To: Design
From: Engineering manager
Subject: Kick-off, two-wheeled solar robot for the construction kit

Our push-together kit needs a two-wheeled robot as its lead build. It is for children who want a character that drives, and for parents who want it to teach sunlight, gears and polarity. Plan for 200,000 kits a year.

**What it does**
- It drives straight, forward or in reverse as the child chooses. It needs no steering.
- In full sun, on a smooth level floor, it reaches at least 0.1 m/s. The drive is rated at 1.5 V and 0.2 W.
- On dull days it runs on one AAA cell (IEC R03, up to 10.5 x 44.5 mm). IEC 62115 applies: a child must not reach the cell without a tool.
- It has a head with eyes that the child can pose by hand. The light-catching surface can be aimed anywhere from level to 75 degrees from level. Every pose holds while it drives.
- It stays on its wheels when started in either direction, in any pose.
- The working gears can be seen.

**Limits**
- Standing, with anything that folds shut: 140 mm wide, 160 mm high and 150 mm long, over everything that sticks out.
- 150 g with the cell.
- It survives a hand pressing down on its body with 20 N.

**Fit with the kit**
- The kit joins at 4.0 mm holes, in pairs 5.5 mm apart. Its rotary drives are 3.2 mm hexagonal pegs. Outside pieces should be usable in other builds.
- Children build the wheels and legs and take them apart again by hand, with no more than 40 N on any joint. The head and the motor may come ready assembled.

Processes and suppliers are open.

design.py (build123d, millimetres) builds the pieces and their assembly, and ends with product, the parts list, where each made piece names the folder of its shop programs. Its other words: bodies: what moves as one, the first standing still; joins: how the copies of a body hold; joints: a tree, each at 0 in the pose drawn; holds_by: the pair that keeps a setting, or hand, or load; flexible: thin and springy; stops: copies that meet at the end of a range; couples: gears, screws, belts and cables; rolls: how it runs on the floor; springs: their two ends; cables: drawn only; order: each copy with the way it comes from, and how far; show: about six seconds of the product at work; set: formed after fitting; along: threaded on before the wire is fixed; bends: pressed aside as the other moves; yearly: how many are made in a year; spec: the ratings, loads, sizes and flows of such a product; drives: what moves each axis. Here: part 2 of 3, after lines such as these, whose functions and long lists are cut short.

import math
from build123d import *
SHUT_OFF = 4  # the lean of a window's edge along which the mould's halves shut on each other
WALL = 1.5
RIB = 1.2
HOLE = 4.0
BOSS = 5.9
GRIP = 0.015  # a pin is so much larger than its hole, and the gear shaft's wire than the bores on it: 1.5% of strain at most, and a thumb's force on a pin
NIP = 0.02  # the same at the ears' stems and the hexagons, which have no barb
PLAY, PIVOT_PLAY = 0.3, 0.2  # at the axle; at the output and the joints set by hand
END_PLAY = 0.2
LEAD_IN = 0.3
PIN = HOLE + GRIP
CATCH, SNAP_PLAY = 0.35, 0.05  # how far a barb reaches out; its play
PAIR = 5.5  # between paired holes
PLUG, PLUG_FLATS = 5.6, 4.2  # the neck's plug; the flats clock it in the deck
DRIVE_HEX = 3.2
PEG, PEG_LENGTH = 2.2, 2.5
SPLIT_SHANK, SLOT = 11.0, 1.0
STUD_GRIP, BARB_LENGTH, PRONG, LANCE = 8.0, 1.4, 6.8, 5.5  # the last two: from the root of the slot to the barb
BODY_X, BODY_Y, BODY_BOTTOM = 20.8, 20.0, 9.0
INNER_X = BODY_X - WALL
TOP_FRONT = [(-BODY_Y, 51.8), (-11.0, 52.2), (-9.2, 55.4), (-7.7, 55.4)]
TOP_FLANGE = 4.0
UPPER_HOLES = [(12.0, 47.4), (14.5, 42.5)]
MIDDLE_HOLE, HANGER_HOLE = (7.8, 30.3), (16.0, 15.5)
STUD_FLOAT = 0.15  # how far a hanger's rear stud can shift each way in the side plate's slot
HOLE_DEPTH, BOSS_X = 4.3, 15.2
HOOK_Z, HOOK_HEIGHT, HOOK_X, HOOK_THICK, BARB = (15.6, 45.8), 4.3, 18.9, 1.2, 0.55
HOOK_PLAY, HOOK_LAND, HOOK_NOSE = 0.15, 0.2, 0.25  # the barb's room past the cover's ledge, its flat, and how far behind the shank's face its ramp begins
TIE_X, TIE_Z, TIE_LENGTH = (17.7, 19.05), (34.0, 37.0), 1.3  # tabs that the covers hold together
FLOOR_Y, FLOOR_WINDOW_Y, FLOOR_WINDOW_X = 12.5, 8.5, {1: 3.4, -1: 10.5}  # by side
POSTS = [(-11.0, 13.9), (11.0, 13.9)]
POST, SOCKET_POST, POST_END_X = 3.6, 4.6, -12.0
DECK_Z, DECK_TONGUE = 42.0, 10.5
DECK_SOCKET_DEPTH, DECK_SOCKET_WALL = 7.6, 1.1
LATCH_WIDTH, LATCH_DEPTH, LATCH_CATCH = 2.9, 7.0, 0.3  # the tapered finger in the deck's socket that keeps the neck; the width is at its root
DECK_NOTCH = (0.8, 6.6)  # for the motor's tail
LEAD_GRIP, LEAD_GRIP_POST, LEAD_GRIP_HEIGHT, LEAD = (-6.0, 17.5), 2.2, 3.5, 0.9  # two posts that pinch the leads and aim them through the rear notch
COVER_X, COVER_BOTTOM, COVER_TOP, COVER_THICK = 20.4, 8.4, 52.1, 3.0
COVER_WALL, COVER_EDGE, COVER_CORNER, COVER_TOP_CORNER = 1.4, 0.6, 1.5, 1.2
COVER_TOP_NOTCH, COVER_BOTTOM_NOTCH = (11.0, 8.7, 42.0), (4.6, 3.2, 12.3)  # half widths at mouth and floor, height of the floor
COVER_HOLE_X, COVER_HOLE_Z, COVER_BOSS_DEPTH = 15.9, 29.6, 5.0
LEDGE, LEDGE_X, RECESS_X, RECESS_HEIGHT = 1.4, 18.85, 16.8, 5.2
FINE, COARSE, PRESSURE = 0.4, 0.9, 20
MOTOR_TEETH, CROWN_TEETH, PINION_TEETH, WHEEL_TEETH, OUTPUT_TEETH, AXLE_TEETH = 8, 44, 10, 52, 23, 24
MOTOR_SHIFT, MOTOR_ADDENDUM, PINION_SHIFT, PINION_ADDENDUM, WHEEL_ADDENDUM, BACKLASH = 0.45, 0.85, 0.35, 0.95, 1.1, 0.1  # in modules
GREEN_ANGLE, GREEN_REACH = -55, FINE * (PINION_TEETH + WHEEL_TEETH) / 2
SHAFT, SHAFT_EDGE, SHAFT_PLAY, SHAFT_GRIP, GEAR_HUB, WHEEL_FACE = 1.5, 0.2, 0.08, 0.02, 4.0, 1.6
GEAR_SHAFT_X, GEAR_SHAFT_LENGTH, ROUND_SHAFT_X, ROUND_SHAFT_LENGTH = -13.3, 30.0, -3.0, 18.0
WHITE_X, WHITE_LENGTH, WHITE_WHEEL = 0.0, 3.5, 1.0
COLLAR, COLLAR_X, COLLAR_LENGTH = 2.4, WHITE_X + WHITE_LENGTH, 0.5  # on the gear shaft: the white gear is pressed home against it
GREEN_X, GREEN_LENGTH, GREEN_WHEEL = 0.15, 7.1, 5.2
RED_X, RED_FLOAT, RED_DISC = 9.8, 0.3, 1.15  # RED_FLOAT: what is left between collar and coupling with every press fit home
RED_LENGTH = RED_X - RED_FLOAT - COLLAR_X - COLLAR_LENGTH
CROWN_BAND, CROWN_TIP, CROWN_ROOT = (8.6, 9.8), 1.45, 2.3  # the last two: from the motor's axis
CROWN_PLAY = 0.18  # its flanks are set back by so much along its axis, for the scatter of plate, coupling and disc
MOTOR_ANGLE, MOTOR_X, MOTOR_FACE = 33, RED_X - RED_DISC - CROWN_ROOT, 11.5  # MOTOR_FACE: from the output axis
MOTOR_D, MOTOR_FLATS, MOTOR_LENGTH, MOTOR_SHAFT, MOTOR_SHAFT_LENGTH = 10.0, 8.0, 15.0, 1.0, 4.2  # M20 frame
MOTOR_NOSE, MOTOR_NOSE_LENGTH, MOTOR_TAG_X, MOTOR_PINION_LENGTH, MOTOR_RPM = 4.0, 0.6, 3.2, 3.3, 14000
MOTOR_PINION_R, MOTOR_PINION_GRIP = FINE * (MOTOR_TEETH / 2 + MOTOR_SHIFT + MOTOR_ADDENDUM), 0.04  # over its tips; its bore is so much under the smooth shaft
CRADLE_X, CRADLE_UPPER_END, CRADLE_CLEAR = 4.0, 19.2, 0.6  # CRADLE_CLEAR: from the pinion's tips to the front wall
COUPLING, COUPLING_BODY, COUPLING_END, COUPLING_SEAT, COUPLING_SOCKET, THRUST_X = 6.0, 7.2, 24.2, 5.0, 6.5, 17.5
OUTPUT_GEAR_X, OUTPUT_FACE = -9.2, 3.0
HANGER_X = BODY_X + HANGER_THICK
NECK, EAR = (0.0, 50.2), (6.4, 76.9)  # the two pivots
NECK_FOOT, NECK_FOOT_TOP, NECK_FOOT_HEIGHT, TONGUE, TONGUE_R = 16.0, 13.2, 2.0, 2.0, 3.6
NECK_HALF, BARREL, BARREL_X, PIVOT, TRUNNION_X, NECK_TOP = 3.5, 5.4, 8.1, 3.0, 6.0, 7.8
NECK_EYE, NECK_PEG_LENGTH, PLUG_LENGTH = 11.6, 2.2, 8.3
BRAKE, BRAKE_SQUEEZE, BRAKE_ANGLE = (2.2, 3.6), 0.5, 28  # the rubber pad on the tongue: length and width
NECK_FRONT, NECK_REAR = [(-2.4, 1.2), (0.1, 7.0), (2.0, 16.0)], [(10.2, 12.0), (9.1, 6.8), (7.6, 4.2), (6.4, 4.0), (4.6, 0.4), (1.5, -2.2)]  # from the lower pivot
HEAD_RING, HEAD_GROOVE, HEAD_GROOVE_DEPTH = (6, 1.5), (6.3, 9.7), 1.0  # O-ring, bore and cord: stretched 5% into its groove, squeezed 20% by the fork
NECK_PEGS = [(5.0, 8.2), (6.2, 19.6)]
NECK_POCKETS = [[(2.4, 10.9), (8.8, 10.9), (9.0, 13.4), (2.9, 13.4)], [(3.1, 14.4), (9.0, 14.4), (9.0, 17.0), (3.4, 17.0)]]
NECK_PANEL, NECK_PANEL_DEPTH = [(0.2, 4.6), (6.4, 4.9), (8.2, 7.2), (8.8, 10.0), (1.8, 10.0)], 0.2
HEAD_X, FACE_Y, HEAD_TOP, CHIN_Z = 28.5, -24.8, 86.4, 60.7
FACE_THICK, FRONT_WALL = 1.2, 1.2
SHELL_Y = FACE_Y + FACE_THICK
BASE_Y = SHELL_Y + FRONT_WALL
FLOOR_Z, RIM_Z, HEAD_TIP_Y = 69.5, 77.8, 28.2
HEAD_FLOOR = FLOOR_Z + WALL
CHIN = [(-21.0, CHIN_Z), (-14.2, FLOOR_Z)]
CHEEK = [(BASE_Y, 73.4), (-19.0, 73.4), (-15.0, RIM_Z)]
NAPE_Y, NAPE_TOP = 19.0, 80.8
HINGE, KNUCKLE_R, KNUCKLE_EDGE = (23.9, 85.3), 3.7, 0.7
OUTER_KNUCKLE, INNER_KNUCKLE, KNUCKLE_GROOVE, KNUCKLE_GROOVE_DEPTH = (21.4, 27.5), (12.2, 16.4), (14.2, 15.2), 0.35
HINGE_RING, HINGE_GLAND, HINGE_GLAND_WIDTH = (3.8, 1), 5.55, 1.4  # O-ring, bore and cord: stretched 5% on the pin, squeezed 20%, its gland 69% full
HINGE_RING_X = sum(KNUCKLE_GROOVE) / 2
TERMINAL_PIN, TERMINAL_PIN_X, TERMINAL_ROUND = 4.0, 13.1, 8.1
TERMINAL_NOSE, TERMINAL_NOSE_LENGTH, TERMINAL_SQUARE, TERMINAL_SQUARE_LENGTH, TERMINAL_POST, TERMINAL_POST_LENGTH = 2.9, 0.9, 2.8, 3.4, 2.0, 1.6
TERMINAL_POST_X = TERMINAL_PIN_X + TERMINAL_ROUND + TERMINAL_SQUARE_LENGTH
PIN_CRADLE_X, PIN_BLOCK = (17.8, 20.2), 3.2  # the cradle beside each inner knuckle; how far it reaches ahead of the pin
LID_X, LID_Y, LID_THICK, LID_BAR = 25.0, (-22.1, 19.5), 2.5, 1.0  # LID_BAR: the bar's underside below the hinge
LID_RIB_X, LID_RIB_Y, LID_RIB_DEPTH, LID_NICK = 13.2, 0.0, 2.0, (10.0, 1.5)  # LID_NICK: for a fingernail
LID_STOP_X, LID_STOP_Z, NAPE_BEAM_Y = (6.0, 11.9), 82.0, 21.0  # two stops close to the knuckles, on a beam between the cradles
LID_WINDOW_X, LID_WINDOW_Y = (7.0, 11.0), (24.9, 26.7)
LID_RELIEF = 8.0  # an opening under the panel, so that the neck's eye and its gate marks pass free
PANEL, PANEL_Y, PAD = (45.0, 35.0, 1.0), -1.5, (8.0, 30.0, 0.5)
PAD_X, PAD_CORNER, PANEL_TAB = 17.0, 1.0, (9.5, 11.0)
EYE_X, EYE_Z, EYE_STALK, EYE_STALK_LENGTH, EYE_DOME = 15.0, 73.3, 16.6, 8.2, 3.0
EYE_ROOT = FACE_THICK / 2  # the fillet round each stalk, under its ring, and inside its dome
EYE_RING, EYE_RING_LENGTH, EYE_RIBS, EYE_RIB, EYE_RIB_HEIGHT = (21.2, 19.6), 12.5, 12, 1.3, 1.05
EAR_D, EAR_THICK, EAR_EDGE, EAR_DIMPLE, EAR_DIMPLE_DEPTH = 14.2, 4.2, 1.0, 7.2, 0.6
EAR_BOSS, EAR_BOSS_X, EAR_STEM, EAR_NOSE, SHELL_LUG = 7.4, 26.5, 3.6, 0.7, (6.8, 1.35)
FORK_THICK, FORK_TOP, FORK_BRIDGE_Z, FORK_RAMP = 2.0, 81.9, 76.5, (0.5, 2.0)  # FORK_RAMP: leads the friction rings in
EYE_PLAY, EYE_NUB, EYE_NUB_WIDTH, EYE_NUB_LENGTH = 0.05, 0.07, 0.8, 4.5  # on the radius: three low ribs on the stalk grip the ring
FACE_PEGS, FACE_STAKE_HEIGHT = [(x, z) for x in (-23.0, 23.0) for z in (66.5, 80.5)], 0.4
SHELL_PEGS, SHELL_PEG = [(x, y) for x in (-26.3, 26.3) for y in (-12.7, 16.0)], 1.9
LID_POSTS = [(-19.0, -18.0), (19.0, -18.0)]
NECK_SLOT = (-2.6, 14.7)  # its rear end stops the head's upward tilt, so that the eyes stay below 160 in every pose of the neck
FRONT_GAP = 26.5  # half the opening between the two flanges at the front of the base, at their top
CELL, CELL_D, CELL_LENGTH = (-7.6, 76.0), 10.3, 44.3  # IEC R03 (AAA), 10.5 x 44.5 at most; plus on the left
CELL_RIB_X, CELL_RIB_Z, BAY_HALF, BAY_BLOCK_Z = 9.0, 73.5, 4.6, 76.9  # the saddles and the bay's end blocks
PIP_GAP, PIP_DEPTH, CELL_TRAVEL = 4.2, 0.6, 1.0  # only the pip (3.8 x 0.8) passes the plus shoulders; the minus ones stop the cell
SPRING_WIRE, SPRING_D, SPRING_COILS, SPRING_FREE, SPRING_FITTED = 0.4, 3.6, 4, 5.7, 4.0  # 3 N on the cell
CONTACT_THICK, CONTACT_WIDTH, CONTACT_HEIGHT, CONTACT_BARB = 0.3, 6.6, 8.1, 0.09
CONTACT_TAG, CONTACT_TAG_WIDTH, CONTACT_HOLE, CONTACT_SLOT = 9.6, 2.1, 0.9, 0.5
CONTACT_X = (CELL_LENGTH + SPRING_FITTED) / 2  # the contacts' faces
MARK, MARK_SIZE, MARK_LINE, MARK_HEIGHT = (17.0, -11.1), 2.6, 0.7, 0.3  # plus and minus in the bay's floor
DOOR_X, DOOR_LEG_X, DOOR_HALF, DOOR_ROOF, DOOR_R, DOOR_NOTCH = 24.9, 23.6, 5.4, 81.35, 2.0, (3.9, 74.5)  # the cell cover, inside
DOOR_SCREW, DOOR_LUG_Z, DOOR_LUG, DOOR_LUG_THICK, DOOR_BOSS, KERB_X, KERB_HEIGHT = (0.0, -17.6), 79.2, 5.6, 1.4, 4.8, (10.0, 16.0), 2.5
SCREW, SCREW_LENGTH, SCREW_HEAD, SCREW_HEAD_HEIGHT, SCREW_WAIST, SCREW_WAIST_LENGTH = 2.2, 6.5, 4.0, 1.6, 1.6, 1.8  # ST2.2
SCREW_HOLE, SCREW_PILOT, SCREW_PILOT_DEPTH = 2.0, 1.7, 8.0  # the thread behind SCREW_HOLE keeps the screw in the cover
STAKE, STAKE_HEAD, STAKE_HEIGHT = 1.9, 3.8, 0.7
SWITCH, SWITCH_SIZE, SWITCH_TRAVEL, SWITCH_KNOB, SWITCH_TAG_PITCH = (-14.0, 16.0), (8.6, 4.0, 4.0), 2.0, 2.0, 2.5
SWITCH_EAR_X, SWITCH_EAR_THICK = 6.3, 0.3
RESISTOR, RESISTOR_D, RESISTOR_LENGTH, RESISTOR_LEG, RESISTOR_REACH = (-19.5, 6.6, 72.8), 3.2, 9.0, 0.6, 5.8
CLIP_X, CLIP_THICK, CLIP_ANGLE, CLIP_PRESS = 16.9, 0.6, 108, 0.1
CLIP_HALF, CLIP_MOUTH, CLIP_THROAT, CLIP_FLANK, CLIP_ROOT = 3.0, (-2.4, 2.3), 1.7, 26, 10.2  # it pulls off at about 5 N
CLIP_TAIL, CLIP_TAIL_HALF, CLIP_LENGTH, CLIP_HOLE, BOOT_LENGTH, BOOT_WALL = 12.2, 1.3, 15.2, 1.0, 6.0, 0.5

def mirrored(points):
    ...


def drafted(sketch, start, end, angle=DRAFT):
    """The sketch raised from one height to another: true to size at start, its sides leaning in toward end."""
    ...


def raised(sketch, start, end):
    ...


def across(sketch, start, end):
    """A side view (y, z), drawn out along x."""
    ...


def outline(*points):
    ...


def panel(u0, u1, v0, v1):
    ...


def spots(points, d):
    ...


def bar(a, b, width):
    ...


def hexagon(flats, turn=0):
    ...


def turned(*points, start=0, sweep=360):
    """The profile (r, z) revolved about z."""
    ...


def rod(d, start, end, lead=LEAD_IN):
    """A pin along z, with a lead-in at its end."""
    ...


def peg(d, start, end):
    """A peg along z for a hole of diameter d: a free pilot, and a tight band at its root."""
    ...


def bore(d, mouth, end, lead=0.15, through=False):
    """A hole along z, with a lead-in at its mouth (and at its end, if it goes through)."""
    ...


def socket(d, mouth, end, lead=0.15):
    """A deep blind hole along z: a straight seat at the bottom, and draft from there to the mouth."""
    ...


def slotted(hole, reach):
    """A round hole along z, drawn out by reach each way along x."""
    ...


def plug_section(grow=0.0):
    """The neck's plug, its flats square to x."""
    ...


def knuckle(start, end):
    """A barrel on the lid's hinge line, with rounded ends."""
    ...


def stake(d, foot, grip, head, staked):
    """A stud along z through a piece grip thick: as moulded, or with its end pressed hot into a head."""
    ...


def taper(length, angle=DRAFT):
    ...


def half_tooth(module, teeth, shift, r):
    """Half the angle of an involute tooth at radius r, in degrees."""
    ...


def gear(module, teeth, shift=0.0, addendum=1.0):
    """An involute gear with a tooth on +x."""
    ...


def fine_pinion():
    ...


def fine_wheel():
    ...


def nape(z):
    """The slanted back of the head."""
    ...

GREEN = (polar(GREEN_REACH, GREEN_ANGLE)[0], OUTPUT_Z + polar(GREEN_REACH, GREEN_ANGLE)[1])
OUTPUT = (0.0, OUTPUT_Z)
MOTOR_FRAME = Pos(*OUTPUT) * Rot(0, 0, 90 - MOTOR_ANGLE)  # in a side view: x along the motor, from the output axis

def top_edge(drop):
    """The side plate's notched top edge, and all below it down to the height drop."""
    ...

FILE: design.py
def side_plate(side):
    """Seen from the right, the axle at the origin; z is the robot's x."""
    outer, inner, deck, stud_end = side * BODY_X, side * INNER_X, DECK_Z - WALL, side * (HANGER_X - STUD_GRIP)
    with BuildPart() as p:
        add(drafted(top_edge(BODY_BOTTOM), inner, outer))
        with BuildSketch(mode=Mode.PRIVATE) as flange:
            add(top_edge(DECK_Z))
            with Locations((0, -WALL)):
                add(top_edge(BODY_BOTTOM), mode=Mode.SUBTRACT)
            add(outline((TOP_FRONT[1][0], TOP_FRONT[1][1] - 1), (TOP_FRONT[3][0] + 1.6, TOP_FRONT[1][1] - 1), (TOP_FRONT[3][0], TOP_FRONT[3][1] - 1), (TOP_FRONT[2][0], TOP_FRONT[2][1] - 1)))
        add(drafted(flange.sketch, inner, side * (BODY_X - TOP_FLANGE)))
        # floor, with a window for the gears; it ends short of the corners, which spring when a cover snaps on
        add(drafted(panel(-FLOOR_Y, FLOOR_Y, BODY_BOTTOM, BODY_BOTTOM + WALL), inner, 0))
        add(drafted(panel(-FLOOR_WINDOW_Y, FLOOR_WINDOW_Y, 0, HANGER_HOLE[1]), 0, side * FLOOR_WINDOW_X[side]), mode=Mode.SUBTRACT)
        # bosses behind the holes, and the ribs of the deck's groove
        for way in (-1, 1):
            add(drafted(bar(*[(way * y, z) for y, z in UPPER_HOLES], BOSS + 0.2), inner, side * BOSS_X))
        add(drafted(spots(mirrored([MIDDLE_HOLE]), BOSS + 0.2), inner, side * BOSS_X))
        add(drafted(spots(mirrored([HANGER_HOLE]), BOSS + 0.2), inner, stud_end))
        for post, hole in zip(POSTS, mirrored([HANGER_HOLE])):
            add(drafted(bar(post, hole, POST - 0.6), inner, stud_end))
            add(drafted(panel(post[0] - 0.7, post[0] + 0.7, BODY_BOTTOM + 1, post[1]), inner, 0.2 if side > 0 else POST_END_X - 0.2))
        add(drafted(spots([OUTPUT], COUPLING + PIVOT_PLAY + 2 * WALL), inner, side * THRUST_X))
        for z in (deck - RIB, DECK_Z):
            add(drafted(panel(-DECK_TONGUE + 2, 3 if side > 0 else DECK_TONGUE - 2, z, z + RIB), inner, side * THRUST_X))
        # hooks for the covers
        for way in (-1, 1):
            catch, front, back = BODY_Y + LEDGE + HOOK_PLAY, BODY_Y + COVER_THICK, HOOK_X + HOOK_THICK
            hook = [(BODY_Y - WALL, HOOK_X), (catch, HOOK_X), (catch, HOOK_X - BARB), (catch + HOOK_LAND, HOOK_X - BARB), (front, HOOK_X + HOOK_NOSE), (front, back), (BODY_Y - WALL, back)]
            for z in HOOK_Z:
                add(Plane.XZ.location * raised(outline(*[(way * y, side * x) for y, x in hook]), -z - HOOK_HEIGHT / 2, -z + HOOK_HEIGHT / 2))
            end = BODY_Y + TIE_LENGTH
            tie = [(BODY_Y - 3, INNER_X), (BODY_Y - 0.1, INNER_X), (BODY_Y - 0.1, TIE_X[1]), (end - 0.5, TIE_X[1]), (end, TIE_X[1] - 0.4), (end, TIE_X[0]), (BODY_Y - 3, TIE_X[0])]
            add(Plane.XZ.location * raised(outline(*[(way * y, side * x) for y, x in tie]), -TIE_Z[1], -TIE_Z[0]))
        if side > 0:
            # posts with pegs, the boss for the round shaft (which the left plate shuts in) and the motor's cradle
            add(drafted(spots(POSTS, POST), inner, POST_END_X))
            with Locations(*POSTS):
                add(peg(PEG, POST_END_X, POST_END_X - PEG_LENGTH))
            add(drafted(spots([GREEN], GEAR_HUB + 0.2), inner, GREEN_X + GREEN_LENGTH + 0.15))
            with Locations(GREEN):
                add(bore(SHAFT - SHAFT_GRIP, GREEN_X + GREEN_LENGTH + 0.15, ROUND_SHAFT_X + ROUND_SHAFT_LENGTH), mode=Mode.SUBTRACT)
            gap, front, tail = MOTOR_FLATS / 2 - 0.12, MOTOR_FACE + 0.05, MOTOR_FACE + MOTOR_LENGTH - 0.05
            with Locations(MOTOR_FRAME):
                add(drafted(panel(front - 1.35, CRADLE_UPPER_END, gap, gap + WALL), inner, CRADLE_X))
                add(drafted(outline((front - 1.35, -gap), (front - 1.35, -gap - WALL), (tail + WALL, -gap - WALL), (tail + WALL, -2), (tail, -2), (tail, -gap)), inner, CRADLE_X))
                add(drafted(panel(front - 1.3, front, -gap - 0.5, gap + 0.5), inner, MOTOR_X + MOTOR_PINION_R + CRADLE_CLEAR))
                add(drafted(panel(front - 0.5, tail - 4, -RIB / 2, RIB / 2), inner, MOTOR_X + MOTOR_D / 2))
        else:
            # posts with sockets, the seat for the round shaft's end and the rib that keeps the motor
            add(drafted(spots(POSTS, SOCKET_POST), inner, POST_END_X))
            with Locations(*POSTS):
                add(bore(PEG, POST_END_X, POST_END_X - PEG_LENGTH - END_PLAY), mode=Mode.SUBTRACT)
            add(drafted(spots(POSTS, PEG - 0.4), POST_END_X - PEG_LENGTH, inner), mode=Mode.SUBTRACT)
            with Locations(Pos(*GREEN) * Rot(0, 0, 90 - GREEN_ANGLE)):
                add(drafted(panel(-0.9, 2.2, -2.1, 2.1), inner, 0))
                add(drafted(bar((-2, 0), (0, 0), SHAFT + 0.15), 0, ROUND_SHAFT_X - END_PLAY), mode=Mode.SUBTRACT)
            with Locations(MOTOR_FRAME):
                add(drafted(panel(MOTOR_FACE + 1.5, CRADLE_UPPER_END, -0.8, 0.8), inner, MOTOR_X - MOTOR_D / 2))
        with Locations(*mirrored([*UPPER_HOLES, MIDDLE_HOLE])):
            add(socket(HOLE, outer, side * (BODY_X - HOLE_DEPTH)), mode=Mode.SUBTRACT)
        # the front stud places the hanger, and the rear one only keeps it level, in a slot
        front_stud, rear_stud = mirrored([HANGER_HOLE])
        with Locations(front_stud):
            add(bore(HOLE, outer, stud_end, LEAD_IN), mode=Mode.SUBTRACT)
        with Locations(rear_stud):
            add(slotted(bore(HOLE, outer, stud_end, LEAD_IN), STUD_FLOAT), mode=Mode.SUBTRACT)
        with Locations(OUTPUT):
            add(bore(COUPLING + PIVOT_PLAY, side * THRUST_X, outer, LEAD_IN), mode=Mode.SUBTRACT)
    return p.part


def make_right_plate():
    return side_plate(1)


def make_left_plate():
    return side_plate(-1)


def latch(width, play=0.0):
    """The barb on the socket's flat at -x: a lead-in of 30 degrees above, a catch of 60 below. With play, the plug's notch for it."""
    flat, tip = -PLUG_FLATS / 2, LATCH_CATCH + play - PLUG_FLATS / 2
    above, below = 0.3 + 2 * play - LATCH_DEPTH, -LATCH_DEPTH - play
    ramp, catch = (LATCH_CATCH / math.tan(math.radians(a)) for a in (30, 60))
    side_view = outline((flat - 0.3, above + ramp), (flat, above + ramp), (tip, above), (tip, below), (flat, below - catch), (flat - 0.3, below - catch))
    return Plane.XZ.location * raised(side_view, -width / 2, width / 2)


def make_deck():
    """z = 0 is its top. The neck plugs into the middle; one flat of the socket is a finger that latches it, and lets go at a firm pull."""
    narrow, wide, end, slit = BOSS_X - END_PLAY, INNER_X - 0.05, BODY_Y - 0.05, LATCH_WIDTH / 2 + SLOT + 0.1
    with BuildPart() as p:
        with BuildSketch():
            Rectangle(2 * narrow, 2 * end)
            add(panel(-wide, wide, 2 - DECK_TONGUE, DECK_TONGUE - 2))
            add(panel(DECK_NOTCH[0], BODY_X, DECK_NOTCH[1], BODY_Y), mode=Mode.SUBTRACT)
        extrude(amount=-WALL)
        add(drafted(plug_section(DECK_SOCKET_WALL), -WALL, -DECK_SOCKET_DEPTH))
        add(raised(plug_section(), 0, -DECK_SOCKET_DEPTH), mode=Mode.SUBTRACT)
        add(drafted(plug_section(LEAD_IN), 0, -LEAD_IN, 45), mode=Mode.SUBTRACT)
        add(latch(LATCH_WIDTH))
        finger = drafted(panel(-PLUG - 1, 0, -LATCH_WIDTH / 2, LATCH_WIDTH / 2), -WALL, -DECK_SOCKET_DEPTH, SHUT_OFF)
        add(drafted(panel(-PLUG, -1, -slit, slit), -DECK_SOCKET_DEPTH, -WALL) - finger, mode=Mode.SUBTRACT)
        for side in (-1, 1):
            add(drafted(spots([(LEAD_GRIP[0] + side * (LEAD + LEAD_GRIP_POST / 2 - 0.1), LEAD_GRIP[1])], LEAD_GRIP_POST), 0, LEAD_GRIP_HEIGHT))
    return p.part


def make_cover():
    """Seen from outside, heights from the axle; z = 0 lies on the side plates' edges."""
    top, low = COVER_TOP_NOTCH, COVER_BOTTOM_NOTCH
    half = [(low[1], low[2]), (low[0], COVER_BOTTOM), (COVER_X - COVER_CORNER, COVER_BOTTOM), (COVER_X, COVER_BOTTOM + COVER_CORNER),
            (COVER_X, COVER_TOP - COVER_TOP_CORNER), (COVER_X - COVER_TOP_CORNER, COVER_TOP), (top[0], COVER_TOP), (top[1], top[2])]
    shape = outline(*half, *[(-x, z) for x, z in half[::-1]])
    hooks = [(side, z) for side in (-1, 1) for z in HOOK_Z]
    pairs = [((x, COVER_HOLE_Z), (x, COVER_HOLE_Z - PAIR)) for x in (-COVER_HOLE_X, COVER_HOLE_X)]
    hollow, boss_end = COVER_THICK - COVER_WALL, COVER_THICK - COVER_BOSS_DEPTH
    with BuildPart() as p:
        add(drafted(shape, 0, COVER_THICK, 1))
        chamfer(p.faces().sort_by(Axis.Z)[-1].edges(), COVER_EDGE)
        with BuildSketch(mode=Mode.PRIVATE) as room:
            add(shape)
            offset(amount=-RIB - 0.1, kind=Kind.INTERSECTION)
            for side, z in hooks:
                add(panel(side * (RECESS_X - RIB), side * BODY_X, z - RECESS_HEIGHT / 2 - RIB, z + RECESS_HEIGHT / 2 + RIB), mode=Mode.SUBTRACT)
            for a, b in pairs:
                add(panel(a[0], math.copysign(BODY_X, a[0]), b[1] - 1.5, a[1] + 1.5), mode=Mode.SUBTRACT)
        add(drafted(room.sketch, 0, hollow, 1), mode=Mode.SUBTRACT)
        for side, z in hooks:
            add(drafted(panel(side * RECESS_X, side * (BODY_X + 1), z - RECESS_HEIGHT / 2, z + RECESS_HEIGHT / 2), COVER_THICK, LEDGE, 1), mode=Mode.SUBTRACT)
            add(raised(panel(side * LEDGE_X, side * BODY_X, z - RECESS_HEIGHT / 2 + 0.2, z + RECESS_HEIGHT / 2 - 0.2), 0, LEDGE), mode=Mode.SUBTRACT)
        add(drafted(spots([(0, COVER_HOLE_Z)], PLUG + 2.3), hollow, boss_end))
        for a, b in pairs:
            add(drafted(bar(a, b, BOSS + 0.3), hollow, boss_end))
            with Locations(a, b):
                add(socket(HOLE, COVER_THICK, boss_end + 1.1, LEAD_IN), mode=Mode.SUBTRACT)
        with Locations((0, COVER_HOLE_Z)):
            add(bore(PLUG, COVER_THICK, boss_end, LEAD_IN), mode=Mode.SUBTRACT)
    return p.part


# ---- Gearbox
def make_motor():
    """The shaft leaves the front face at z = 0."""
    with BuildPart() as p:
        with BuildSketch():
            Circle(MOTOR_D / 2)
            Rectangle(MOTOR_D, MOTOR_FLATS, mode=Mode.INTERSECT)
        extrude(amount=-MOTOR_LENGTH)
        add(rod(MOTOR_NOSE, 0, MOTOR_NOSE_LENGTH, 0.1))
        add(rod(3, -MOTOR_LENGTH, -MOTOR_LENGTH - 0.7, 0.1))
        with Locations((-MOTOR_TAG_X, 0, -MOTOR_LENGTH - 0.9), (MOTOR_TAG_X, 0, -MOTOR_LENGTH - 0.9)):
            Box(0.3, 1.4, 1.8)
        add(raised(spots([(0, 0)], MOTOR_SHAFT + 0.04), 1 - MOTOR_LENGTH, MOTOR_NOSE_LENGTH), mode=Mode.SUBTRACT)
    return p.part


def make_motor_rotor():
    with BuildPart() as p:
        add(rod(MOTOR_SHAFT, 1.05 - MOTOR_LENGTH, MOTOR_SHAFT_LENGTH, 0.1))
    return p.part


def make_motor_pinion():
    with BuildPart() as p:
        add(raised(gear(FINE, MOTOR_TEETH, MOTOR_SHIFT, MOTOR_ADDENDUM), 0, MOTOR_PINION_LENGTH))
        add(bore(MOTOR_SHAFT - MOTOR_PINION_GRIP, 0, MOTOR_PINION_LENGTH, 0.1), mode=Mode.SUBTRACT)
    return p.part


def crown_section(r):
    """A crown tooth at radius r: the rack that the motor pinion rolls on there."""
    rolling = r * MOTOR_TEETH / CROWN_TEETH
    slope = math.tan(math.acos(FINE * MOTOR_TEETH / 2 * math.cos(math.radians(PRESSURE)) / rolling))
    half = math.pi * r / CROWN_TEETH - rolling * math.radians(half_tooth(FINE, MOTOR_TEETH, MOTOR_SHIFT, rolling)) - CROWN_PLAY * slope
    root, tip = (half + (depth - rolling) * slope for depth in (CROWN_ROOT, CROWN_TIP))
    top = RED_DISC + CROWN_ROOT - CROWN_TIP
    return Wire.make_polygon([(r, -root, RED_DISC), (r, root, RED_DISC), (r, tip, top), (r, -tip, top)])


def make_red_gear():
    """A crown gear with a pinion in its middle; z = 0 is its back."""
    with BuildPart() as p:
        add(raised(spots([(0, 0)], 2 * CROWN_BAND[1] + 0.2), 0, RED_DISC))
        with PolarLocations(0, CROWN_TEETH):
            add(Solid.make_loft([crown_section(r) for r in CROWN_BAND], ruled=True))
        add(raised(fine_pinion(), RED_DISC, RED_LENGTH))
        add(bore(SHAFT + SHAFT_PLAY, 0, RED_LENGTH), mode=Mode.SUBTRACT)
    return p.part


def make_green_gear():
    """z = 0 is the end of its pinion."""
    with BuildPart() as p:
        add(raised(fine_pinion(), 0, GREEN_WHEEL))
        add(raised(fine_wheel(), GREEN_WHEEL, GREEN_WHEEL + WHEEL_FACE))
        add(raised(spots([(0, 0)], GEAR_HUB), GREEN_WHEEL + WHEEL_FACE, GREEN_LENGTH))
        add(bore(SHAFT + SHAFT_PLAY, GREEN_LENGTH, 0), mode=Mode.SUBTRACT)
    return p.part


def make_white_gear():
    with BuildPart() as p:
        add(raised(fine_wheel(), WHITE_WHEEL, WHITE_WHEEL + WHEEL_FACE))
        add(raised(spots([(0, 0)], GEAR_HUB), 0, WHITE_LENGTH))
        add(bore(SHAFT - GRIP, WHITE_LENGTH, 0), mode=Mode.SUBTRACT)
    return p.part


def shaft(length):
    with BuildPart() as p:
        Cylinder(SHAFT / 2, length, align=(Align.CENTER, Align.CENTER, Align.MIN))
        chamfer(p.edges().filter_by(GeomType.CIRCLE), SHAFT_EDGE)
    return p.part


def make_gear_shaft():
    """Knurled up to KNURL under the white gear and both couplings; drawn plain"""
    start = COLLAR_X - GEAR_SHAFT_X
    with BuildPart() as p:
        add(shaft(GEAR_SHAFT_LENGTH))
        add(raised(spots([(0, 0)], COLLAR), start, start + COLLAR_LENGTH))
    return p.part


def make_round_shaft():
    return shaft(ROUND_SHAFT_LENGTH)


def coupling(start, widest, bottom, play):
    """Along z from the middle of the body outward: bored to bottom and pressed on the gear shaft's knurl, a journal and a drive socket at its end."""
    shoulder, web, floor = THRUST_X - play, bottom + RIB, COUPLING_END - COUPLING_SOCKET
    r = COUPLING_BODY / 2
    with BuildPart() as p:
        add(turned((0, start), (r - taper(widest - start) - 0.02, start), (r, widest), (r - taper(shoulder - widest), shoulder), (COUPLING / 2, shoulder),
                   (COUPLING / 2 - taper(COUPLING_END - shoulder), COUPLING_END - LEAD_IN), (COUPLING / 2 - LEAD_IN, COUPLING_END), (0, COUPLING_END)))
        mouth = max(start, bottom - COUPLING_SEAT)
        if mouth > start:
            add(drafted(spots([(0, 0)], 2 * SHAFT), start, mouth), mode=Mode.SUBTRACT)
        add(bore(SHAFT - GRIP, mouth, bottom), mode=Mode.SUBTRACT)
        add(drafted(hexagon(DRIVE_HEX + 0.1), COUPLING_END, max(web, floor)), mode=Mode.SUBTRACT)
        if web < floor:
            add(drafted(spots([(0, 0)], DRIVE_HEX - 0.2), floor, web), mode=Mode.SUBTRACT)
    return p.part


def make_coupling():
    """It is home when the shaft's end meets the bottom of its bore."""
    return coupling(RED_X, RED_X + 1, GEAR_SHAFT_X + GEAR_SHAFT_LENGTH, 0)


def make_geared_coupling():
    """It is home when it meets the white gear."""
    near, far = -OUTPUT_GEAR_X - OUTPUT_FACE, -OUTPUT_GEAR_X
    with BuildPart() as p:
        add(raised(gear(COARSE, OUTPUT_TEETH), near, far))
        add(turned((0, far), (8, far), (7.9, near + WALL), (0, near + WALL)), mode=Mode.SUBTRACT)
        add(raised(spots([(0, 0)], HOLE), near, far), mode=Mode.SUBTRACT)
        add(coupling(-WHITE_X, near, END_PLAY - GEAR_SHAFT_X, PLAY))
    return p.part


# ---- Neck
def make_neck_base():
    """Seen from its side, the pivot at the origin; z is the robot's x."""
    seat = DECK_Z - NECK[1]
    upright = Plane((0, seat, 0), x_dir=(0, 0, 1), z_dir=(0, 1, 0)).location
    with BuildPart() as p:
        add(upright * turned((0, 0), (NECK_FOOT / 2, 0), (NECK_FOOT / 2, 0.5), (NECK_FOOT_TOP / 2, NECK_FOOT_HEIGHT), (0, NECK_FOOT_HEIGHT)))
        slab = panel(-NECK_FOOT, NECK_FOOT, seat, seat + NECK_FOOT_HEIGHT)
        add(drafted(slab, 0, NECK_FOOT).fuse(drafted(slab, 0, -NECK_FOOT)), mode=Mode.INTERSECT)
        # the solid plug, notched on both flats for the deck's latch
        add(upright * raised(plug_section(), 0.5, LEAD_IN - PLUG_LENGTH))
        add(upright * drafted(plug_section(), LEAD_IN - PLUG_LENGTH, -PLUG_LENGTH, 45))
        for turn in (0, 180):
            add(upright * Rot(0, 0, turn) * latch(PLUG, SNAP_PLAY), mode=Mode.SUBTRACT)
        with BuildSketch():
            Circle(TONGUE_R)
            add(outline((-TONGUE_R + 0.1, 0), (-TONGUE_R - 1, seat + 1), (TONGUE_R + 1, seat + 1), (TONGUE_R - 0.1, 0)))
        extrude(amount=TONGUE / 2, both=True)
        for way in (-1, 1):
            add(turned((0, 0), ((PIVOT - PIVOT_PLAY) / 2, 0), ((PIVOT - PIVOT_PLAY) / 2 - taper(TRUNNION_X), way * (TRUNNION_X - LEAD_IN)), (PIVOT / 2 - 0.5, way * TRUNNION_X), (0, way * TRUNNION_X)))
    return p.part

def neck_half(side):
    """Seen from the right, the lower pivot at the origin; z is the robot's x."""
    eye, slot = (EAR[0] - NECK[0], EAR[1] - NECK[1]), TONGUE / 2 + 0.1
    with BuildPart() as p:
        with BuildSketch(mode=Mode.PRIVATE) as shape:
            add(outline(*NECK_FRONT, (eye[0] - NECK_TOP / 2, eye[1]), (eye[0] + NECK_TOP / 2, eye[1]), *NECK_REAR))
            Circle(BARREL / 2)
            add(spots([eye], NECK_EYE))
        add(drafted(shape.sketch, side * slot, side * NECK_HALF))
        with BuildSketch(mode=Mode.PRIVATE) as joint:
            add(shape.sketch)
            Circle(TONGUE_R + 0.7, mode=Mode.SUBTRACT)
            add(panel(-BARREL, 2 * BARREL, -BARREL, 2.5), mode=Mode.SUBTRACT)
            with Locations(Rot(0, 0, 90 - BRAKE_ANGLE)):  # for the brake pad
                add(panel(0, TONGUE_R + BRAKE[0] - BRAKE_SQUEEZE, -BRAKE[1] / 2, BRAKE[1] / 2), mode=Mode.SUBTRACT)
        add(raised(joint.sketch, 0, side * slot))
        add(drafted(spots([(0, 0)], BARREL - 0.06), side * NECK_HALF, side * BARREL_X))
        for pocket in NECK_POCKETS:
            add(drafted(outline(*pocket), side * NECK_HALF, side * WALL), mode=Mode.SUBTRACT)
        add(raised(outline(*NECK_PANEL), side * NECK_HALF, side * (NECK_HALF - NECK_PANEL_DEPTH)), mode=Mode.SUBTRACT)
        add(bore(PIVOT, side * slot, side * BARREL_X), mode=Mode.SUBTRACT)
        with Locations(eye):
            add(bore(EAR_STEM + PIVOT_PLAY, side * NECK_HALF, 0), mode=Mode.SUBTRACT)
            (inner, outer), face, floor = (d / 2 for d in HEAD_GROOVE), side * NECK_HALF, side * (NECK_HALF - HEAD_GROOVE_DEPTH)
            add(turned((inner, face), (outer, face), (outer, floor), (inner, floor)), mode=Mode.SUBTRACT)  # for the friction ring
        with Locations(*NECK_PEGS):
            if side > 0:
                add(peg(PEG, 0, -NECK_PEG_LENGTH))
            else:
                add(bore(PEG, 0, -NECK_PEG_LENGTH - END_PLAY), mode=Mode.SUBTRACT)
    return p.part


def make_right_neck():
    return neck_half(1)


def make_left_neck():
    return neck_half(-1)


def make_brake_pad():
    """80 Shore A; its hollow face at x = 0 presses on the tongue, and it is squeezed by nearly a quarter."""
    hollow = TONGUE_R - BRAKE_SQUEEZE
    with BuildPart() as p:
        with BuildSketch():
            add(panel(-BRAKE_SQUEEZE + 0.1, BRAKE[0], -BRAKE[1] / 2, BRAKE[1] / 2))
            add(spots([(-hollow, 0)], 2 * hollow), mode=Mode.SUBTRACT)
        extrude(amount=TONGUE / 2, both=True)
    return p.part


def o_ring(inside, cord):
    with BuildPart() as p:
        Torus((inside + cord) / 2, cord / 2)
    return p.part


def make_friction_ring():
    return o_ring(*HEAD_RING)


def make_hinge_ring():
    return o_ring(*HINGE_RING)


# ---- Head: base, shell and panel frame are drawn where they sit
def floor_line(lift):
    """The underside of the head from chin to nape, raised into the wall by lift."""
    return [(BASE_Y - 5, CHIN_Z + lift), (CHIN[0][0] - 0.47 * lift, CHIN_Z + lift), (CHIN[1][0] - 0.47 * lift, FLOOR_Z + lift),
            (NAPE_Y - 0.57 * lift, FLOOR_Z + lift), (nape(HEAD_TOP) - 1.15 * lift, HEAD_TOP)]


def pin_seat(reach):
    """Half in the base and half in the shell, it holds the square ends of the terminal pins."""
    half = TERMINAL_SQUARE / 2
    return across(panel(HINGE[0] - half, HINGE[0] + half, HINGE[1] - half, HINGE[1] + half), -reach, reach)


def under_head():
    """All that lies below the floor and behind the nape."""
    return across(outline(*floor_line(0), (HEAD_TIP_Y + 20, HEAD_TOP), (HEAD_TIP_Y + 20, CHIN_Z - 5), (BASE_Y - 5, CHIN_Z - 5)), -HEAD_X - 1, HEAD_X + 1)


def base_block():
    return drafted(panel(-HEAD_X, HEAD_X, BASE_Y + 0.05, HEAD_TIP_Y + 2), RIM_Z, CHIN_Z)


def front_gap():
    """The opening between the base's front flanges, which narrows toward the chin."""
    return drafted(panel(-FRONT_GAP, FRONT_GAP, BASE_Y - 3, BASE_Y + 3), CHEEK[0][1], CHIN_Z + WALL, SHUT_OFF)


def neck_way():
    """The neck's room in the base: the fork, a tapered window before and behind it to swing in, and a ramp for each friction ring."""
    lean = taper(FORK_BRIDGE_Z - FLOOR_Z, SHUT_OFF)
    window = NECK_HALF + END_PLAY + lean
    wide, eye, (flare, rise) = NECK_HALF + END_PLAY + taper(EAR[1] - FLOOR_Z), NECK_EYE / 2 + PLAY, FORK_RAMP
    ramps = outline((-wide - flare, FLOOR_Z), (wide + flare, FLOOR_Z), (wide - 0.05, FLOOR_Z + rise), (0.05 - wide, FLOOR_Z + rise))
    with BuildPart() as p:
        for way, end in zip((-1, 1), NECK_SLOT):
            add(drafted(panel(-window, window, EAR[0] + way * (eye - lean - END_PLAY), end), FLOOR_Z, FORK_BRIDGE_Z, SHUT_OFF))
        add(drafted(panel(-wide, wide, EAR[0] - eye, EAR[0] + eye), FLOOR_Z, FORK_TOP))
        add(Plane.XZ.location * raised(ramps, -EAR[0] - HEAD_GROOVE[1] / 2, -EAR[0] + HEAD_GROOVE[1] / 2))
    return p.part


def cell_bay():
    """What stands on the floor round the cell: two saddles, an end block with a slot for each contact, the polarity marks and the kerbs for the cover."""
    y, root, back = CELL[0], HEAD_FLOOR - 0.5, CONTACT_X + CONTACT_THICK
    with BuildPart() as p:
        for side, shoulder, gap in ((-1, CONTACT_X - PIP_DEPTH, PIP_GAP), (1, CONTACT_X - SPRING_FITTED + CELL_TRAVEL, SPRING_D + 0.5)):
            add(drafted(panel(side * CELL_RIB_X - RIB / 2, side * CELL_RIB_X + RIB / 2, y - BAY_HALF, y + BAY_HALF), root, CELL_RIB_Z))
            add(drafted(panel(side * (shoulder - 0.06), side * (HEAD_X - WALL + 0.5), y - BAY_HALF, y + BAY_HALF), root, BAY_BLOCK_Z))
            add(drafted(panel(0.5 * side * shoulder, side * CONTACT_X, y - gap / 2, y + gap / 2), BAY_BLOCK_Z, HEAD_FLOOR), mode=Mode.SUBTRACT)
            rake = taper(BAY_BLOCK_Z - HEAD_FLOOR)
            slot = outline((side * back, HEAD_FLOOR), (side * (back + rake), BAY_BLOCK_Z), (side * (back + rake - CONTACT_SLOT), BAY_BLOCK_Z), (side * (back + 2 * rake - CONTACT_SLOT), HEAD_FLOOR))
            add(Plane.XZ.location * raised(slot, -y - CONTACT_WIDTH / 2 - 0.05, -y + CONTACT_WIDTH / 2 + 0.05), mode=Mode.SUBTRACT)
            kerb = y + DOOR_HALF + RIB + 0.05
            add(drafted(panel(side * KERB_X[0], side * KERB_X[1], kerb, kerb + RIB), root, HEAD_FLOOR + KERB_HEIGHT))
        with BuildSketch(Plane.XY.offset(root)):
            with Locations(*mirrored([MARK])):
                Rectangle(MARK_SIZE, MARK_LINE)
            with Locations((-MARK[0], MARK[1])):
                Rectangle(MARK_LINE, MARK_SIZE)
        extrude(amount=HEAD_FLOOR + MARK_HEIGHT - root)
    return p.part


def make_head_base(staked=True):
    """Two studs hold the switch: moulded long, and staked hot once it lies on them."""
    floor, inside, rear, fork = HEAD_FLOOR, HEAD_X - WALL, HEAD_TIP_Y + 2, NECK_HALF + END_PLAY + FORK_THICK
    with BuildPart() as p:
        add(base_block())
        add(across(outline((BASE_Y - 1, CHEEK[0][1]), *CHEEK[1:], (CHEEK[2][0], RIM_Z + 1), (BASE_Y - 1, RIM_Z + 1)), -HEAD_X - 1, HEAD_X + 1), mode=Mode.SUBTRACT)
        add(raised(panel(-inside + 0.3, inside - 0.3, NAPE_Y, rear), RIM_Z, NAPE_TOP))
        for side in (-1, 1):  # it rises behind the pins, to brace their seats
            add(drafted(panel(side * PIN_CRADLE_X[0], side * (inside - 0.3), NAPE_Y, rear), NAPE_TOP, HINGE[1]))
        above_floor = across(outline(*floor_line(WALL), (BASE_Y - 5, HEAD_TOP)), -HEAD_X, HEAD_X)
        for room in (drafted(panel(-inside - 0.03, inside + 0.03, BASE_Y + RIB, rear + 2), HINGE[1], CHIN_Z), front_gap()):
            add(above_floor & room, mode=Mode.SUBTRACT)
        # the ears' bosses, and the fork, which two bridges close so that the friction rings can't spread it
        for side in (-1, 1):
            add(drafted(panel(side * EAR_BOSS_X, side * (inside + 0.5), EAR[0] - EAR_BOSS / 2 - 0.08, EAR[0] + EAR_BOSS / 2 + 0.08), floor - 0.5, EAR[1]))
            add(across(spots([EAR], EAR_BOSS), side * (EAR_BOSS_X + 0.1), side * (HEAD_X - 0.1)))
        reach = NECK_EYE / 2 + PLAY + RIB
        add(drafted(panel(-fork, fork, EAR[0] - reach, EAR[0] + reach), floor - 0.5, FORK_TOP))
        # the lid's hinge: a cradle and a square seat for each pin, the beam between them, its stops, and the posts that it lies on
        add(drafted(panel(-PIN_CRADLE_X[1] + 0.5, PIN_CRADLE_X[1] - 0.5, NAPE_BEAM_Y, rear), floor + 2, NAPE_TOP))
        for side in (-1, 1):
            for x0, x1 in (PIN_CRADLE_X, (OUTER_KNUCKLE[0], TERMINAL_POST_X)):
                add(drafted(panel(side * x0, side * x1, HINGE[0] - PIN_BLOCK, rear), floor, HINGE[1]))
            add(drafted(panel(side * LID_STOP_X[0], side * LID_STOP_X[1], NAPE_BEAM_Y - 0.8, HINGE[0] - LID_BAR + 0.09), floor + 0.5, LID_STOP_Z))
        add(pin_seat(HEAD_X), mode=Mode.SUBTRACT)
        add(across(spots([HINGE], TERMINAL_PIN), -OUTER_KNUCKLE[0], OUTER_KNUCKLE[0]), mode=Mode.SUBTRACT)
        add(drafted(spots(LID_POSTS, 2.8), CHIN_Z + 1, HINGE[1] - LID_THICK))
        add(drafted(spots(SHELL_PEGS, SHELL_PEG + 2.1), floor - 0.5, RIM_Z))
        # the cell's bay, the boss for its cover's screw, and the resistor's bed
        add(cell_bay())
        add(across(spots([CELL], CELL_D + 0.2), PIP_DEPTH + 0.1 - CONTACT_X, CONTACT_X - SPRING_FITTED + CELL_TRAVEL - 0.1), mode=Mode.SUBTRACT)
        add(drafted(spots([DOOR_SCREW], DOOR_BOSS), CHIN_Z + 1, DOOR_LUG_Z))
        with Locations(DOOR_SCREW):
            add(bore(SCREW_PILOT, DOOR_LUG_Z, DOOR_LUG_Z - SCREW_PILOT_DEPTH, LEAD_IN), mode=Mode.SUBTRACT)
        with Locations(RESISTOR[:2]):
            add(drafted(panel(-RESISTOR_D / 2 - 0.8, RESISTOR_D / 2 + 0.8, -RESISTOR_LENGTH / 4, RESISTOR_LENGTH / 4), floor - 0.5, RESISTOR[2] - 0.3))
        add(Pos(*RESISTOR) * Rot(90, 0, 0) * raised(spots([(0, 0)], RESISTOR_D + 0.06), -RESISTOR_LENGTH / 2, RESISTOR_LENGTH / 2), mode=Mode.SUBTRACT)
        with Locations((*SWITCH, 0)):
            with Locations((-SWITCH_EAR_X, 0), (SWITCH_EAR_X, 0)):
                add(stake(STAKE, floor, SWITCH_EAR_THICK, STAKE_HEIGHT, staked))
            reach, wide = SWITCH_TRAVEL + SWITCH_KNOB / 2 + 0.2, SWITCH_KNOB / 2 + 0.2
            add(drafted(panel(-reach, reach, -wide, wide), floor, FLOOR_Z, 2), mode=Mode.SUBTRACT)
        add(under_head(), mode=Mode.SUBTRACT)
        add(neck_way(), mode=Mode.SUBTRACT)
        with Locations(*SHELL_PEGS):
            add(bore(SHELL_PEG, RIM_Z, RIM_Z - PEG_LENGTH - END_PLAY, 0.1), mode=Mode.SUBTRACT)
        for side in (-1, 1):
            add(across(spots([EAR], HOLE), side * (EAR_BOSS_X - 1), side * HEAD_X), mode=Mode.SUBTRACT)
            add(across(spots([EAR], EAR_STEM + 0.1), side * NECK_HALF, side * EAR_BOSS_X), mode=Mode.SUBTRACT)
    return p.part


def door_arch(grow):
    """The room under the cell cover's roof, seen from the side; grown by its wall, the outside."""
    with BuildSketch() as s:
        add(panel(CELL[0] - DOOR_HALF - grow, CELL[0] + DOOR_HALF + grow, DOOR_LUG_Z, DOOR_ROOF + grow))
        fillet(s.vertices().group_by(Axis.Y)[-1], DOOR_R + grow)
    return s.sketch


def make_cell_cover():
    """A hood over the cell and its contacts (IEC 62115: it needs a tool). The screw holds its front; its rear leg jams against the kerbs if it is prised."""
    y, (notch_x, notch_z) = CELL[0], DOOR_NOTCH
    with BuildPart() as p:
        add(across(door_arch(RIB), -DOOR_X, DOOR_X))
        add(drafted(bar(DOOR_SCREW, (0, y - DOOR_HALF), DOOR_LUG), DOOR_LUG_Z, DOOR_LUG_Z + DOOR_LUG_THICK))
        add(across(door_arch(0), -DOOR_X, DOOR_X), mode=Mode.SUBTRACT)
        for way in (-1, 1):
            add(drafted(panel(-DOOR_LEG_X, DOOR_LEG_X, y + way * DOOR_HALF, y + way * (DOOR_HALF + RIB)), DOOR_LUG_Z, HEAD_FLOOR + 0.1))
        add(drafted(panel(-notch_x, notch_x, y, 0), HEAD_FLOOR, notch_z), mode=Mode.SUBTRACT)  # for the neck, when the head nods
        with Locations(DOOR_SCREW):
            add(bore(SCREW_HOLE, DOOR_LUG_Z + DOOR_LUG_THICK, DOOR_LUG_Z), mode=Mode.SUBTRACT)
    return p.part


def make_cover_screw():
    """z = 0 is the face under its pan head; the waist turns free in the cover."""
    head, r, waist = SCREW_HEAD / 2, SCREW / 2, SCREW_WAIST / 2
    with BuildPart() as p:
        add(turned((0, SCREW_HEAD_HEIGHT), (head - 0.7, SCREW_HEAD_HEIGHT), (head, SCREW_HEAD_HEIGHT - 0.6), (head, 0), (waist, 0), (waist, -SCREW_WAIST_LENGTH),
                   (r, -SCREW_WAIST_LENGTH), (r, 0.5 - SCREW_LENGTH), (waist, -SCREW_LENGTH), (0, -SCREW_LENGTH)))
        with PolarLocations(0, 2, 0, 180):
            add(raised(panel(-1, 1, -0.25, 0.25), SCREW_HEAD_HEIGHT, 0.6), mode=Mode.SUBTRACT)
    return p.part


def make_head_shell():
    """A frame, open above for the lid; its outer knuckles are hoods over the terminal pins, and the ears' stems pin its two lugs to the base."""
    inside, slab, opening = HEAD_X - WALL, HINGE[1], LID_X + END_PLAY
    side_view = outline((SHELL_Y, CHIN_Z), (BASE_Y, CHIN_Z), *CHEEK, (nape(RIM_Z), RIM_Z), (HEAD_TIP_Y, slab), (HEAD_TIP_Y - 0.6, HEAD_TOP), (SHELL_Y, HEAD_TOP))
    with BuildPart() as p:
        plan = panel(-HEAD_X, HEAD_X, SHELL_Y - 1, HEAD_TIP_Y + 1)
        add(drafted(plan, slab, CHIN_Z))
        add(drafted(plan, slab, HEAD_TOP - LEAD_IN))
        add(drafted(panel(-HEAD_X + 0.02, HEAD_X - 0.02, SHELL_Y - 0.9, HEAD_TIP_Y + 0.9), HEAD_TOP - LEAD_IN, HEAD_TOP, 45))
        add(across(side_view, -HEAD_X - 1, HEAD_X + 1), mode=Mode.INTERSECT)
        add(drafted(panel(-inside - 0.1, inside + 0.1, BASE_Y - 0.15, HEAD_TIP_Y + 2), CHIN_Z, slab), mode=Mode.SUBTRACT)
        for side in (-1, 1):
            add(knuckle(side * OUTER_KNUCKLE[0], side * OUTER_KNUCKLE[1]) & raised(plan, slab, slab + 2 * KNUCKLE_R))
        with BuildSketch(mode=Mode.PRIVATE) as openings:
            add(panel(-opening, opening, LID_Y[0] - 0.15, LID_Y[1] + 0.5))
            add(panel(-CLIP_X - CLIP_THICK, CLIP_X + CLIP_THICK, 0, HEAD_TIP_Y + 1))
            add(panel(-OUTER_KNUCKLE[0], OUTER_KNUCKLE[0], HINGE[0] - 2.3, HINGE[0] + 2.3))
        add(raised(openings.sketch, slab, HEAD_TOP), mode=Mode.SUBTRACT)
        add(pin_seat(TERMINAL_POST_X + TERMINAL_POST_LENGTH + 0.1), mode=Mode.SUBTRACT)
        add(across(bar(EAR, (EAR[0], EAR[1] - 5), EAR_BOSS + 0.3), -HEAD_X - 1, HEAD_X + 1), mode=Mode.SUBTRACT)
        for side in (-1, 1):
            y0, y1 = EAR[0] - SHELL_LUG[0] / 2, EAR[0] + SHELL_LUG[0] / 2
            add(drafted(panel(side * opening, side * (opening + SHELL_LUG[1]), y0, y1), slab, EAR[1] - SHELL_LUG[0] / 2))
            add(drafted(panel(side * opening, side * (inside + 0.6), y0, y1), slab, EAR[1] + EAR_BOSS / 2 + 0.2))
            add(across(spots([EAR], PIN + 0.1), side * LID_X, side * inside), mode=Mode.SUBTRACT)
        for x, y in SHELL_PEGS:
            add(drafted(panel(math.copysign(opening, x), math.copysign(inside + 0.6, x), y - 1.3, y + 1.3), slab, RIM_Z))
            with Locations((x, y)):
                add(peg(SHELL_PEG, RIM_Z, RIM_Z - PEG_LENGTH))
        add(Plane.XZ.location * raised(spots(FACE_PEGS, PEG), -SHELL_Y, -BASE_Y - 0.5), mode=Mode.SUBTRACT)
    return p.part


def hinge_gland(side):
    """Open below; its roof lies low by the pin's play, which the ring's squeeze takes up."""
    centre = (HINGE[0], HINGE[1] - PIVOT_PLAY / 2)
    return across(bar(centre, (centre[0], centre[1] - KNUCKLE_R), HINGE_GLAND), side * HINGE_RING_X - HINGE_GLAND_WIDTH / 2, side * HINGE_RING_X + HINGE_GLAND_WIDTH / 2)


def make_panel_frame():
    """The lid: a tray for the panel, and a bar with the inner knuckles; a friction ring is pushed up into each, against a round roof that centres it."""
    top, bar_z, pocket = HINGE[1], HINGE[1] - LID_BAR, PANEL[2] + PAD[2]
    with BuildPart() as p:
        add(drafted(panel(-LID_X, LID_X, *LID_Y), top, top - LID_THICK))
        add(raised(panel(-INNER_KNUCKLE[1], INNER_KNUCKLE[1], LID_Y[1] - WALL, HEAD_TIP_Y - 0.2), bar_z, HEAD_TOP))
        add(raised(panel(-INNER_KNUCKLE[1], INNER_KNUCKLE[1], LID_Y[1] - WALL, HINGE[0] - KNUCKLE_R + 1), top - LID_THICK, bar_z))
        for side in (-1, 1):
            add(drafted(panel(side * LID_RIB_X - RIB / 2, side * LID_RIB_X + RIB / 2, LID_RIB_Y, HINGE[0] - KNUCKLE_R + 1), top - LID_THICK, top - LID_THICK - LID_RIB_DEPTH))
            add(knuckle(side * INNER_KNUCKLE[0], side * INNER_KNUCKLE[1]))
            with BuildSketch(mode=Mode.PRIVATE) as groove:
                add(panel(HINGE[0] - KNUCKLE_R, HINGE[0] + KNUCKLE_R, HEAD_TOP, top + KNUCKLE_R + 1))
                add(spots([HINGE], 2 * (KNUCKLE_R - KNUCKLE_GROOVE_DEPTH)), mode=Mode.SUBTRACT)
            add(across(groove.sketch, side * KNUCKLE_GROOVE[0], side * KNUCKLE_GROOVE[1]), mode=Mode.SUBTRACT)
            add(hinge_gland(side), mode=Mode.SUBTRACT)
            add(across(spots([HINGE], TERMINAL_PIN + PIVOT_PLAY), side * (TERMINAL_PIN_X - 0.1), side * INNER_KNUCKLE[1]), mode=Mode.SUBTRACT)
            add(raised(panel(side * LID_WINDOW_X[0], side * LID_WINDOW_X[1], *LID_WINDOW_Y), bar_z, HEAD_TOP), mode=Mode.SUBTRACT)
        with BuildSketch(Plane.XY.offset(top)):
            with Locations((0, PANEL_Y)):
                Rectangle(PANEL[0] + 0.3, PANEL[1] + 0.3)
        extrude(amount=-pocket, mode=Mode.SUBTRACT)
        with BuildSketch(Plane.XY.offset(top)):  # for the panel's leads and the neck's eye
            with Locations((0, PANEL_TAB[1])):
                RectangleRounded(2 * PANEL_TAB[0] + 5, 6, 1)
            with Locations((0, EAR[0])):
                RectangleRounded(LID_RELIEF, LID_RELIEF, 1)
        extrude(amount=-LID_THICK, mode=Mode.SUBTRACT)
        edge, (width, depth) = LID_Y[0], LID_NICK
        nick = outline((edge - 1, top), (edge + depth, top), (edge + depth, top - 1), (edge + depth + 1, top - LID_THICK), (edge - 1, top - LID_THICK))
        add(across(nick, -width / 2, width / 2), mode=Mode.SUBTRACT)
    return p.part


def make_face_plate(staked=True):
    """Seen from the front, heights from the axle; z = 0 lies on the shell."""
    front, r = FACE_THICK, EYE_STALK / 2
    crown = front + EYE_STALK_LENGTH
    with BuildPart() as p:
        add(raised(panel(-HEAD_X, HEAD_X, CHIN_Z, HEAD_TOP), 0, front))
        fillet(p.faces().sort_by(Axis.Z)[-1].edges(), 0.6)
        for wall, base, mode in ((0, front, Mode.ADD), (RIB, 0, Mode.SUBTRACT)):
            with BuildSketch(Plane.XZ, mode=Mode.PRIVATE) as eye:
                with BuildLine():
                    edge, apex = (r - wall - taper(crown - base), crown - wall / 3), (0, crown + EYE_DOME - wall)
                    Polyline(apex, (0, base), (r - wall, base), edge)
                    TangentArc(apex, edge, tangent=(1, 0))
                make_face()
            with Locations(*mirrored([(EYE_X, EYE_Z)])):
                add(Solid.revolve(eye.sketch.face(), 360, Axis.Z), mode=mode)
        for height, radius in ((front, EYE_ROOT), (crown - RIB / 3, EYE_ROOT), (0, EYE_ROOT + RIB)):
            fillet(p.edges().filter_by(lambda edge: edge.is_closed).filter_by_position(Axis.Z, height - 0.1, height + 0.1), radius)
        end = front + EYE_NUB_LENGTH
        nub = outline((r - 0.5, front), (r + EYE_NUB, front), (r + EYE_NUB - taper(EYE_NUB_LENGTH), end), (r - 0.15, end + 1), (r - 0.5, end + 1))
        with Locations(*mirrored([(EYE_X, EYE_Z)])):
            with PolarLocations(0, 3, 90):
                add(Plane.XZ.location * raised(nub, -EYE_NUB_WIDTH / 2, EYE_NUB_WIDTH / 2))
        with Locations(*FACE_PEGS):
            add(stake(PEG - 0.1, 0, 0.15 - FRONT_WALL, -FACE_STAKE_HEIGHT, staked))
    return p.part


def make_eye_ring():
    """z = 0 lies on the face."""
    back, front, length, r = EYE_RING[0] / 2, EYE_RING[1] / 2, EYE_RING_LENGTH, EYE_STALK / 2 + EYE_PLAY
    with BuildPart() as p:
        add(turned((r - taper(EYE_ROOT), EYE_ROOT), (r + EYE_ROOT, 0), (back, 0), (front, length - LEAD_IN), (front - LEAD_IN, length), (r - taper(length) + 0.15, length), (r - taper(length - 0.15), length - 0.15)))
        rib = outline((back - RIB, 0), (back + EYE_RIB_HEIGHT, 0), (front + EYE_RIB_HEIGHT, length - 1.6), (front - 0.1, length - 0.5), (r + 0.5, length - 0.5))
        blade = Plane.XZ.location * raised(rib, -EYE_RIB, EYE_RIB) & drafted(panel(0, 2 * back, -EYE_RIB / 2 - 0.05, EYE_RIB / 2 + 0.05), 0, length)
        with PolarLocations(0, EYE_RIBS):
            add(blade)
    return p.part


def make_ear_cap():
    """z = 0 lies on the head's side; its stem is the pivot that the head tilts on."""
    r, seat, journal, tip = EAR_D / 2, EAR_BOSS_X - HEAD_X, NECK_HALF + END_PLAY + FORK_THICK + 0.3 - HEAD_X, 0.3 - HEAD_X
    skin, shank = EAR_THICK - EAR_DIMPLE_DEPTH - RIB, (HOLE + NIP) / 2
    with BuildPart() as p:
        add(turned((0, EAR_THICK - EAR_DIMPLE_DEPTH), (EAR_DIMPLE / 2 - 0.2, EAR_THICK - EAR_DIMPLE_DEPTH), (EAR_DIMPLE / 2, EAR_THICK), (r - EAR_EDGE, EAR_THICK), (r - 0.1, EAR_THICK - EAR_EDGE), (r, 0),
                   (r - 1.3, 0), (r - 1.5, skin), (shank + 0.1, skin), (shank, 0), (0, 0)))
        add(turned((0, 0), (shank, 0), (shank, seat), (EAR_STEM / 2, journal), (0, journal)))
        add(rod(EAR_STEM, journal, tip, EAR_NOSE))
    return p.part


def make_solar_panel():
    """z = 0 is its back, with two solder tabs."""
    with BuildPart() as p:
        Box(*PANEL, align=(Align.CENTER, Align.CENTER, Align.MIN))
        add(raised(spots(mirrored([(PANEL_TAB[0], PANEL_TAB[1] - PANEL_Y)]), 2.5), 0, -0.3))
    return p.part


def make_sponge_pad():
    with BuildPart() as p:
        with BuildSketch():
            RectangleRounded(PAD[0], PAD[1], PAD_CORNER)
        extrude(amount=PAD[2])
    return p.part


def make_terminal_pin():
    """Its round end, with a tapered nose at z = 0, is the lid's hinge pin; a square keeps it from turning. Its wires are wrapped round the post and soldered before it is fitted."""
    half, r, post = TERMINAL_SQUARE / 2, TERMINAL_PIN / 2, TERMINAL_ROUND + TERMINAL_SQUARE_LENGTH
    with BuildPart() as p:
        add(turned((0, 0), (TERMINAL_NOSE / 2, 0), (r, TERMINAL_NOSE_LENGTH), (r, TERMINAL_ROUND), (0, TERMINAL_ROUND)))
        add(raised(panel(-half, half, -half, half), TERMINAL_ROUND, post))
        add(raised(spots([(0, 0)], TERMINAL_POST), post, post + TERMINAL_POST_LENGTH))
    return p.part


def clip_outline():
    """Two jaws with a notch for the pin at the origin, and a tail for the lead."""
    flank = math.radians(CLIP_FLANK)
    notch = (TERMINAL_PIN / 2 - CLIP_PRESS) / math.cos(flank)
    throat = (notch - CLIP_THROAT) / math.tan(flank)
    half = [(CLIP_ROOT, CLIP_THROAT), (throat, CLIP_THROAT), (0, notch), (-throat, CLIP_THROAT), CLIP_MOUTH, (CLIP_MOUTH[0], CLIP_HALF), (CLIP_ROOT + RIB, CLIP_HALF),
            (CLIP_TAIL, CLIP_TAIL_HALF), (CLIP_LENGTH, CLIP_TAIL_HALF)]
    return [*half, *[(x, -y) for x, y in half[::-1]]]


def make_lead_clip():
    with BuildPart() as p:
        with BuildSketch():
            add(outline(*clip_outline()))
            with Locations((CLIP_LENGTH - WALL, 0)):
                Circle(CLIP_HOLE / 2, mode=Mode.SUBTRACT)
        extrude(amount=CLIP_THICK)
    return p.part
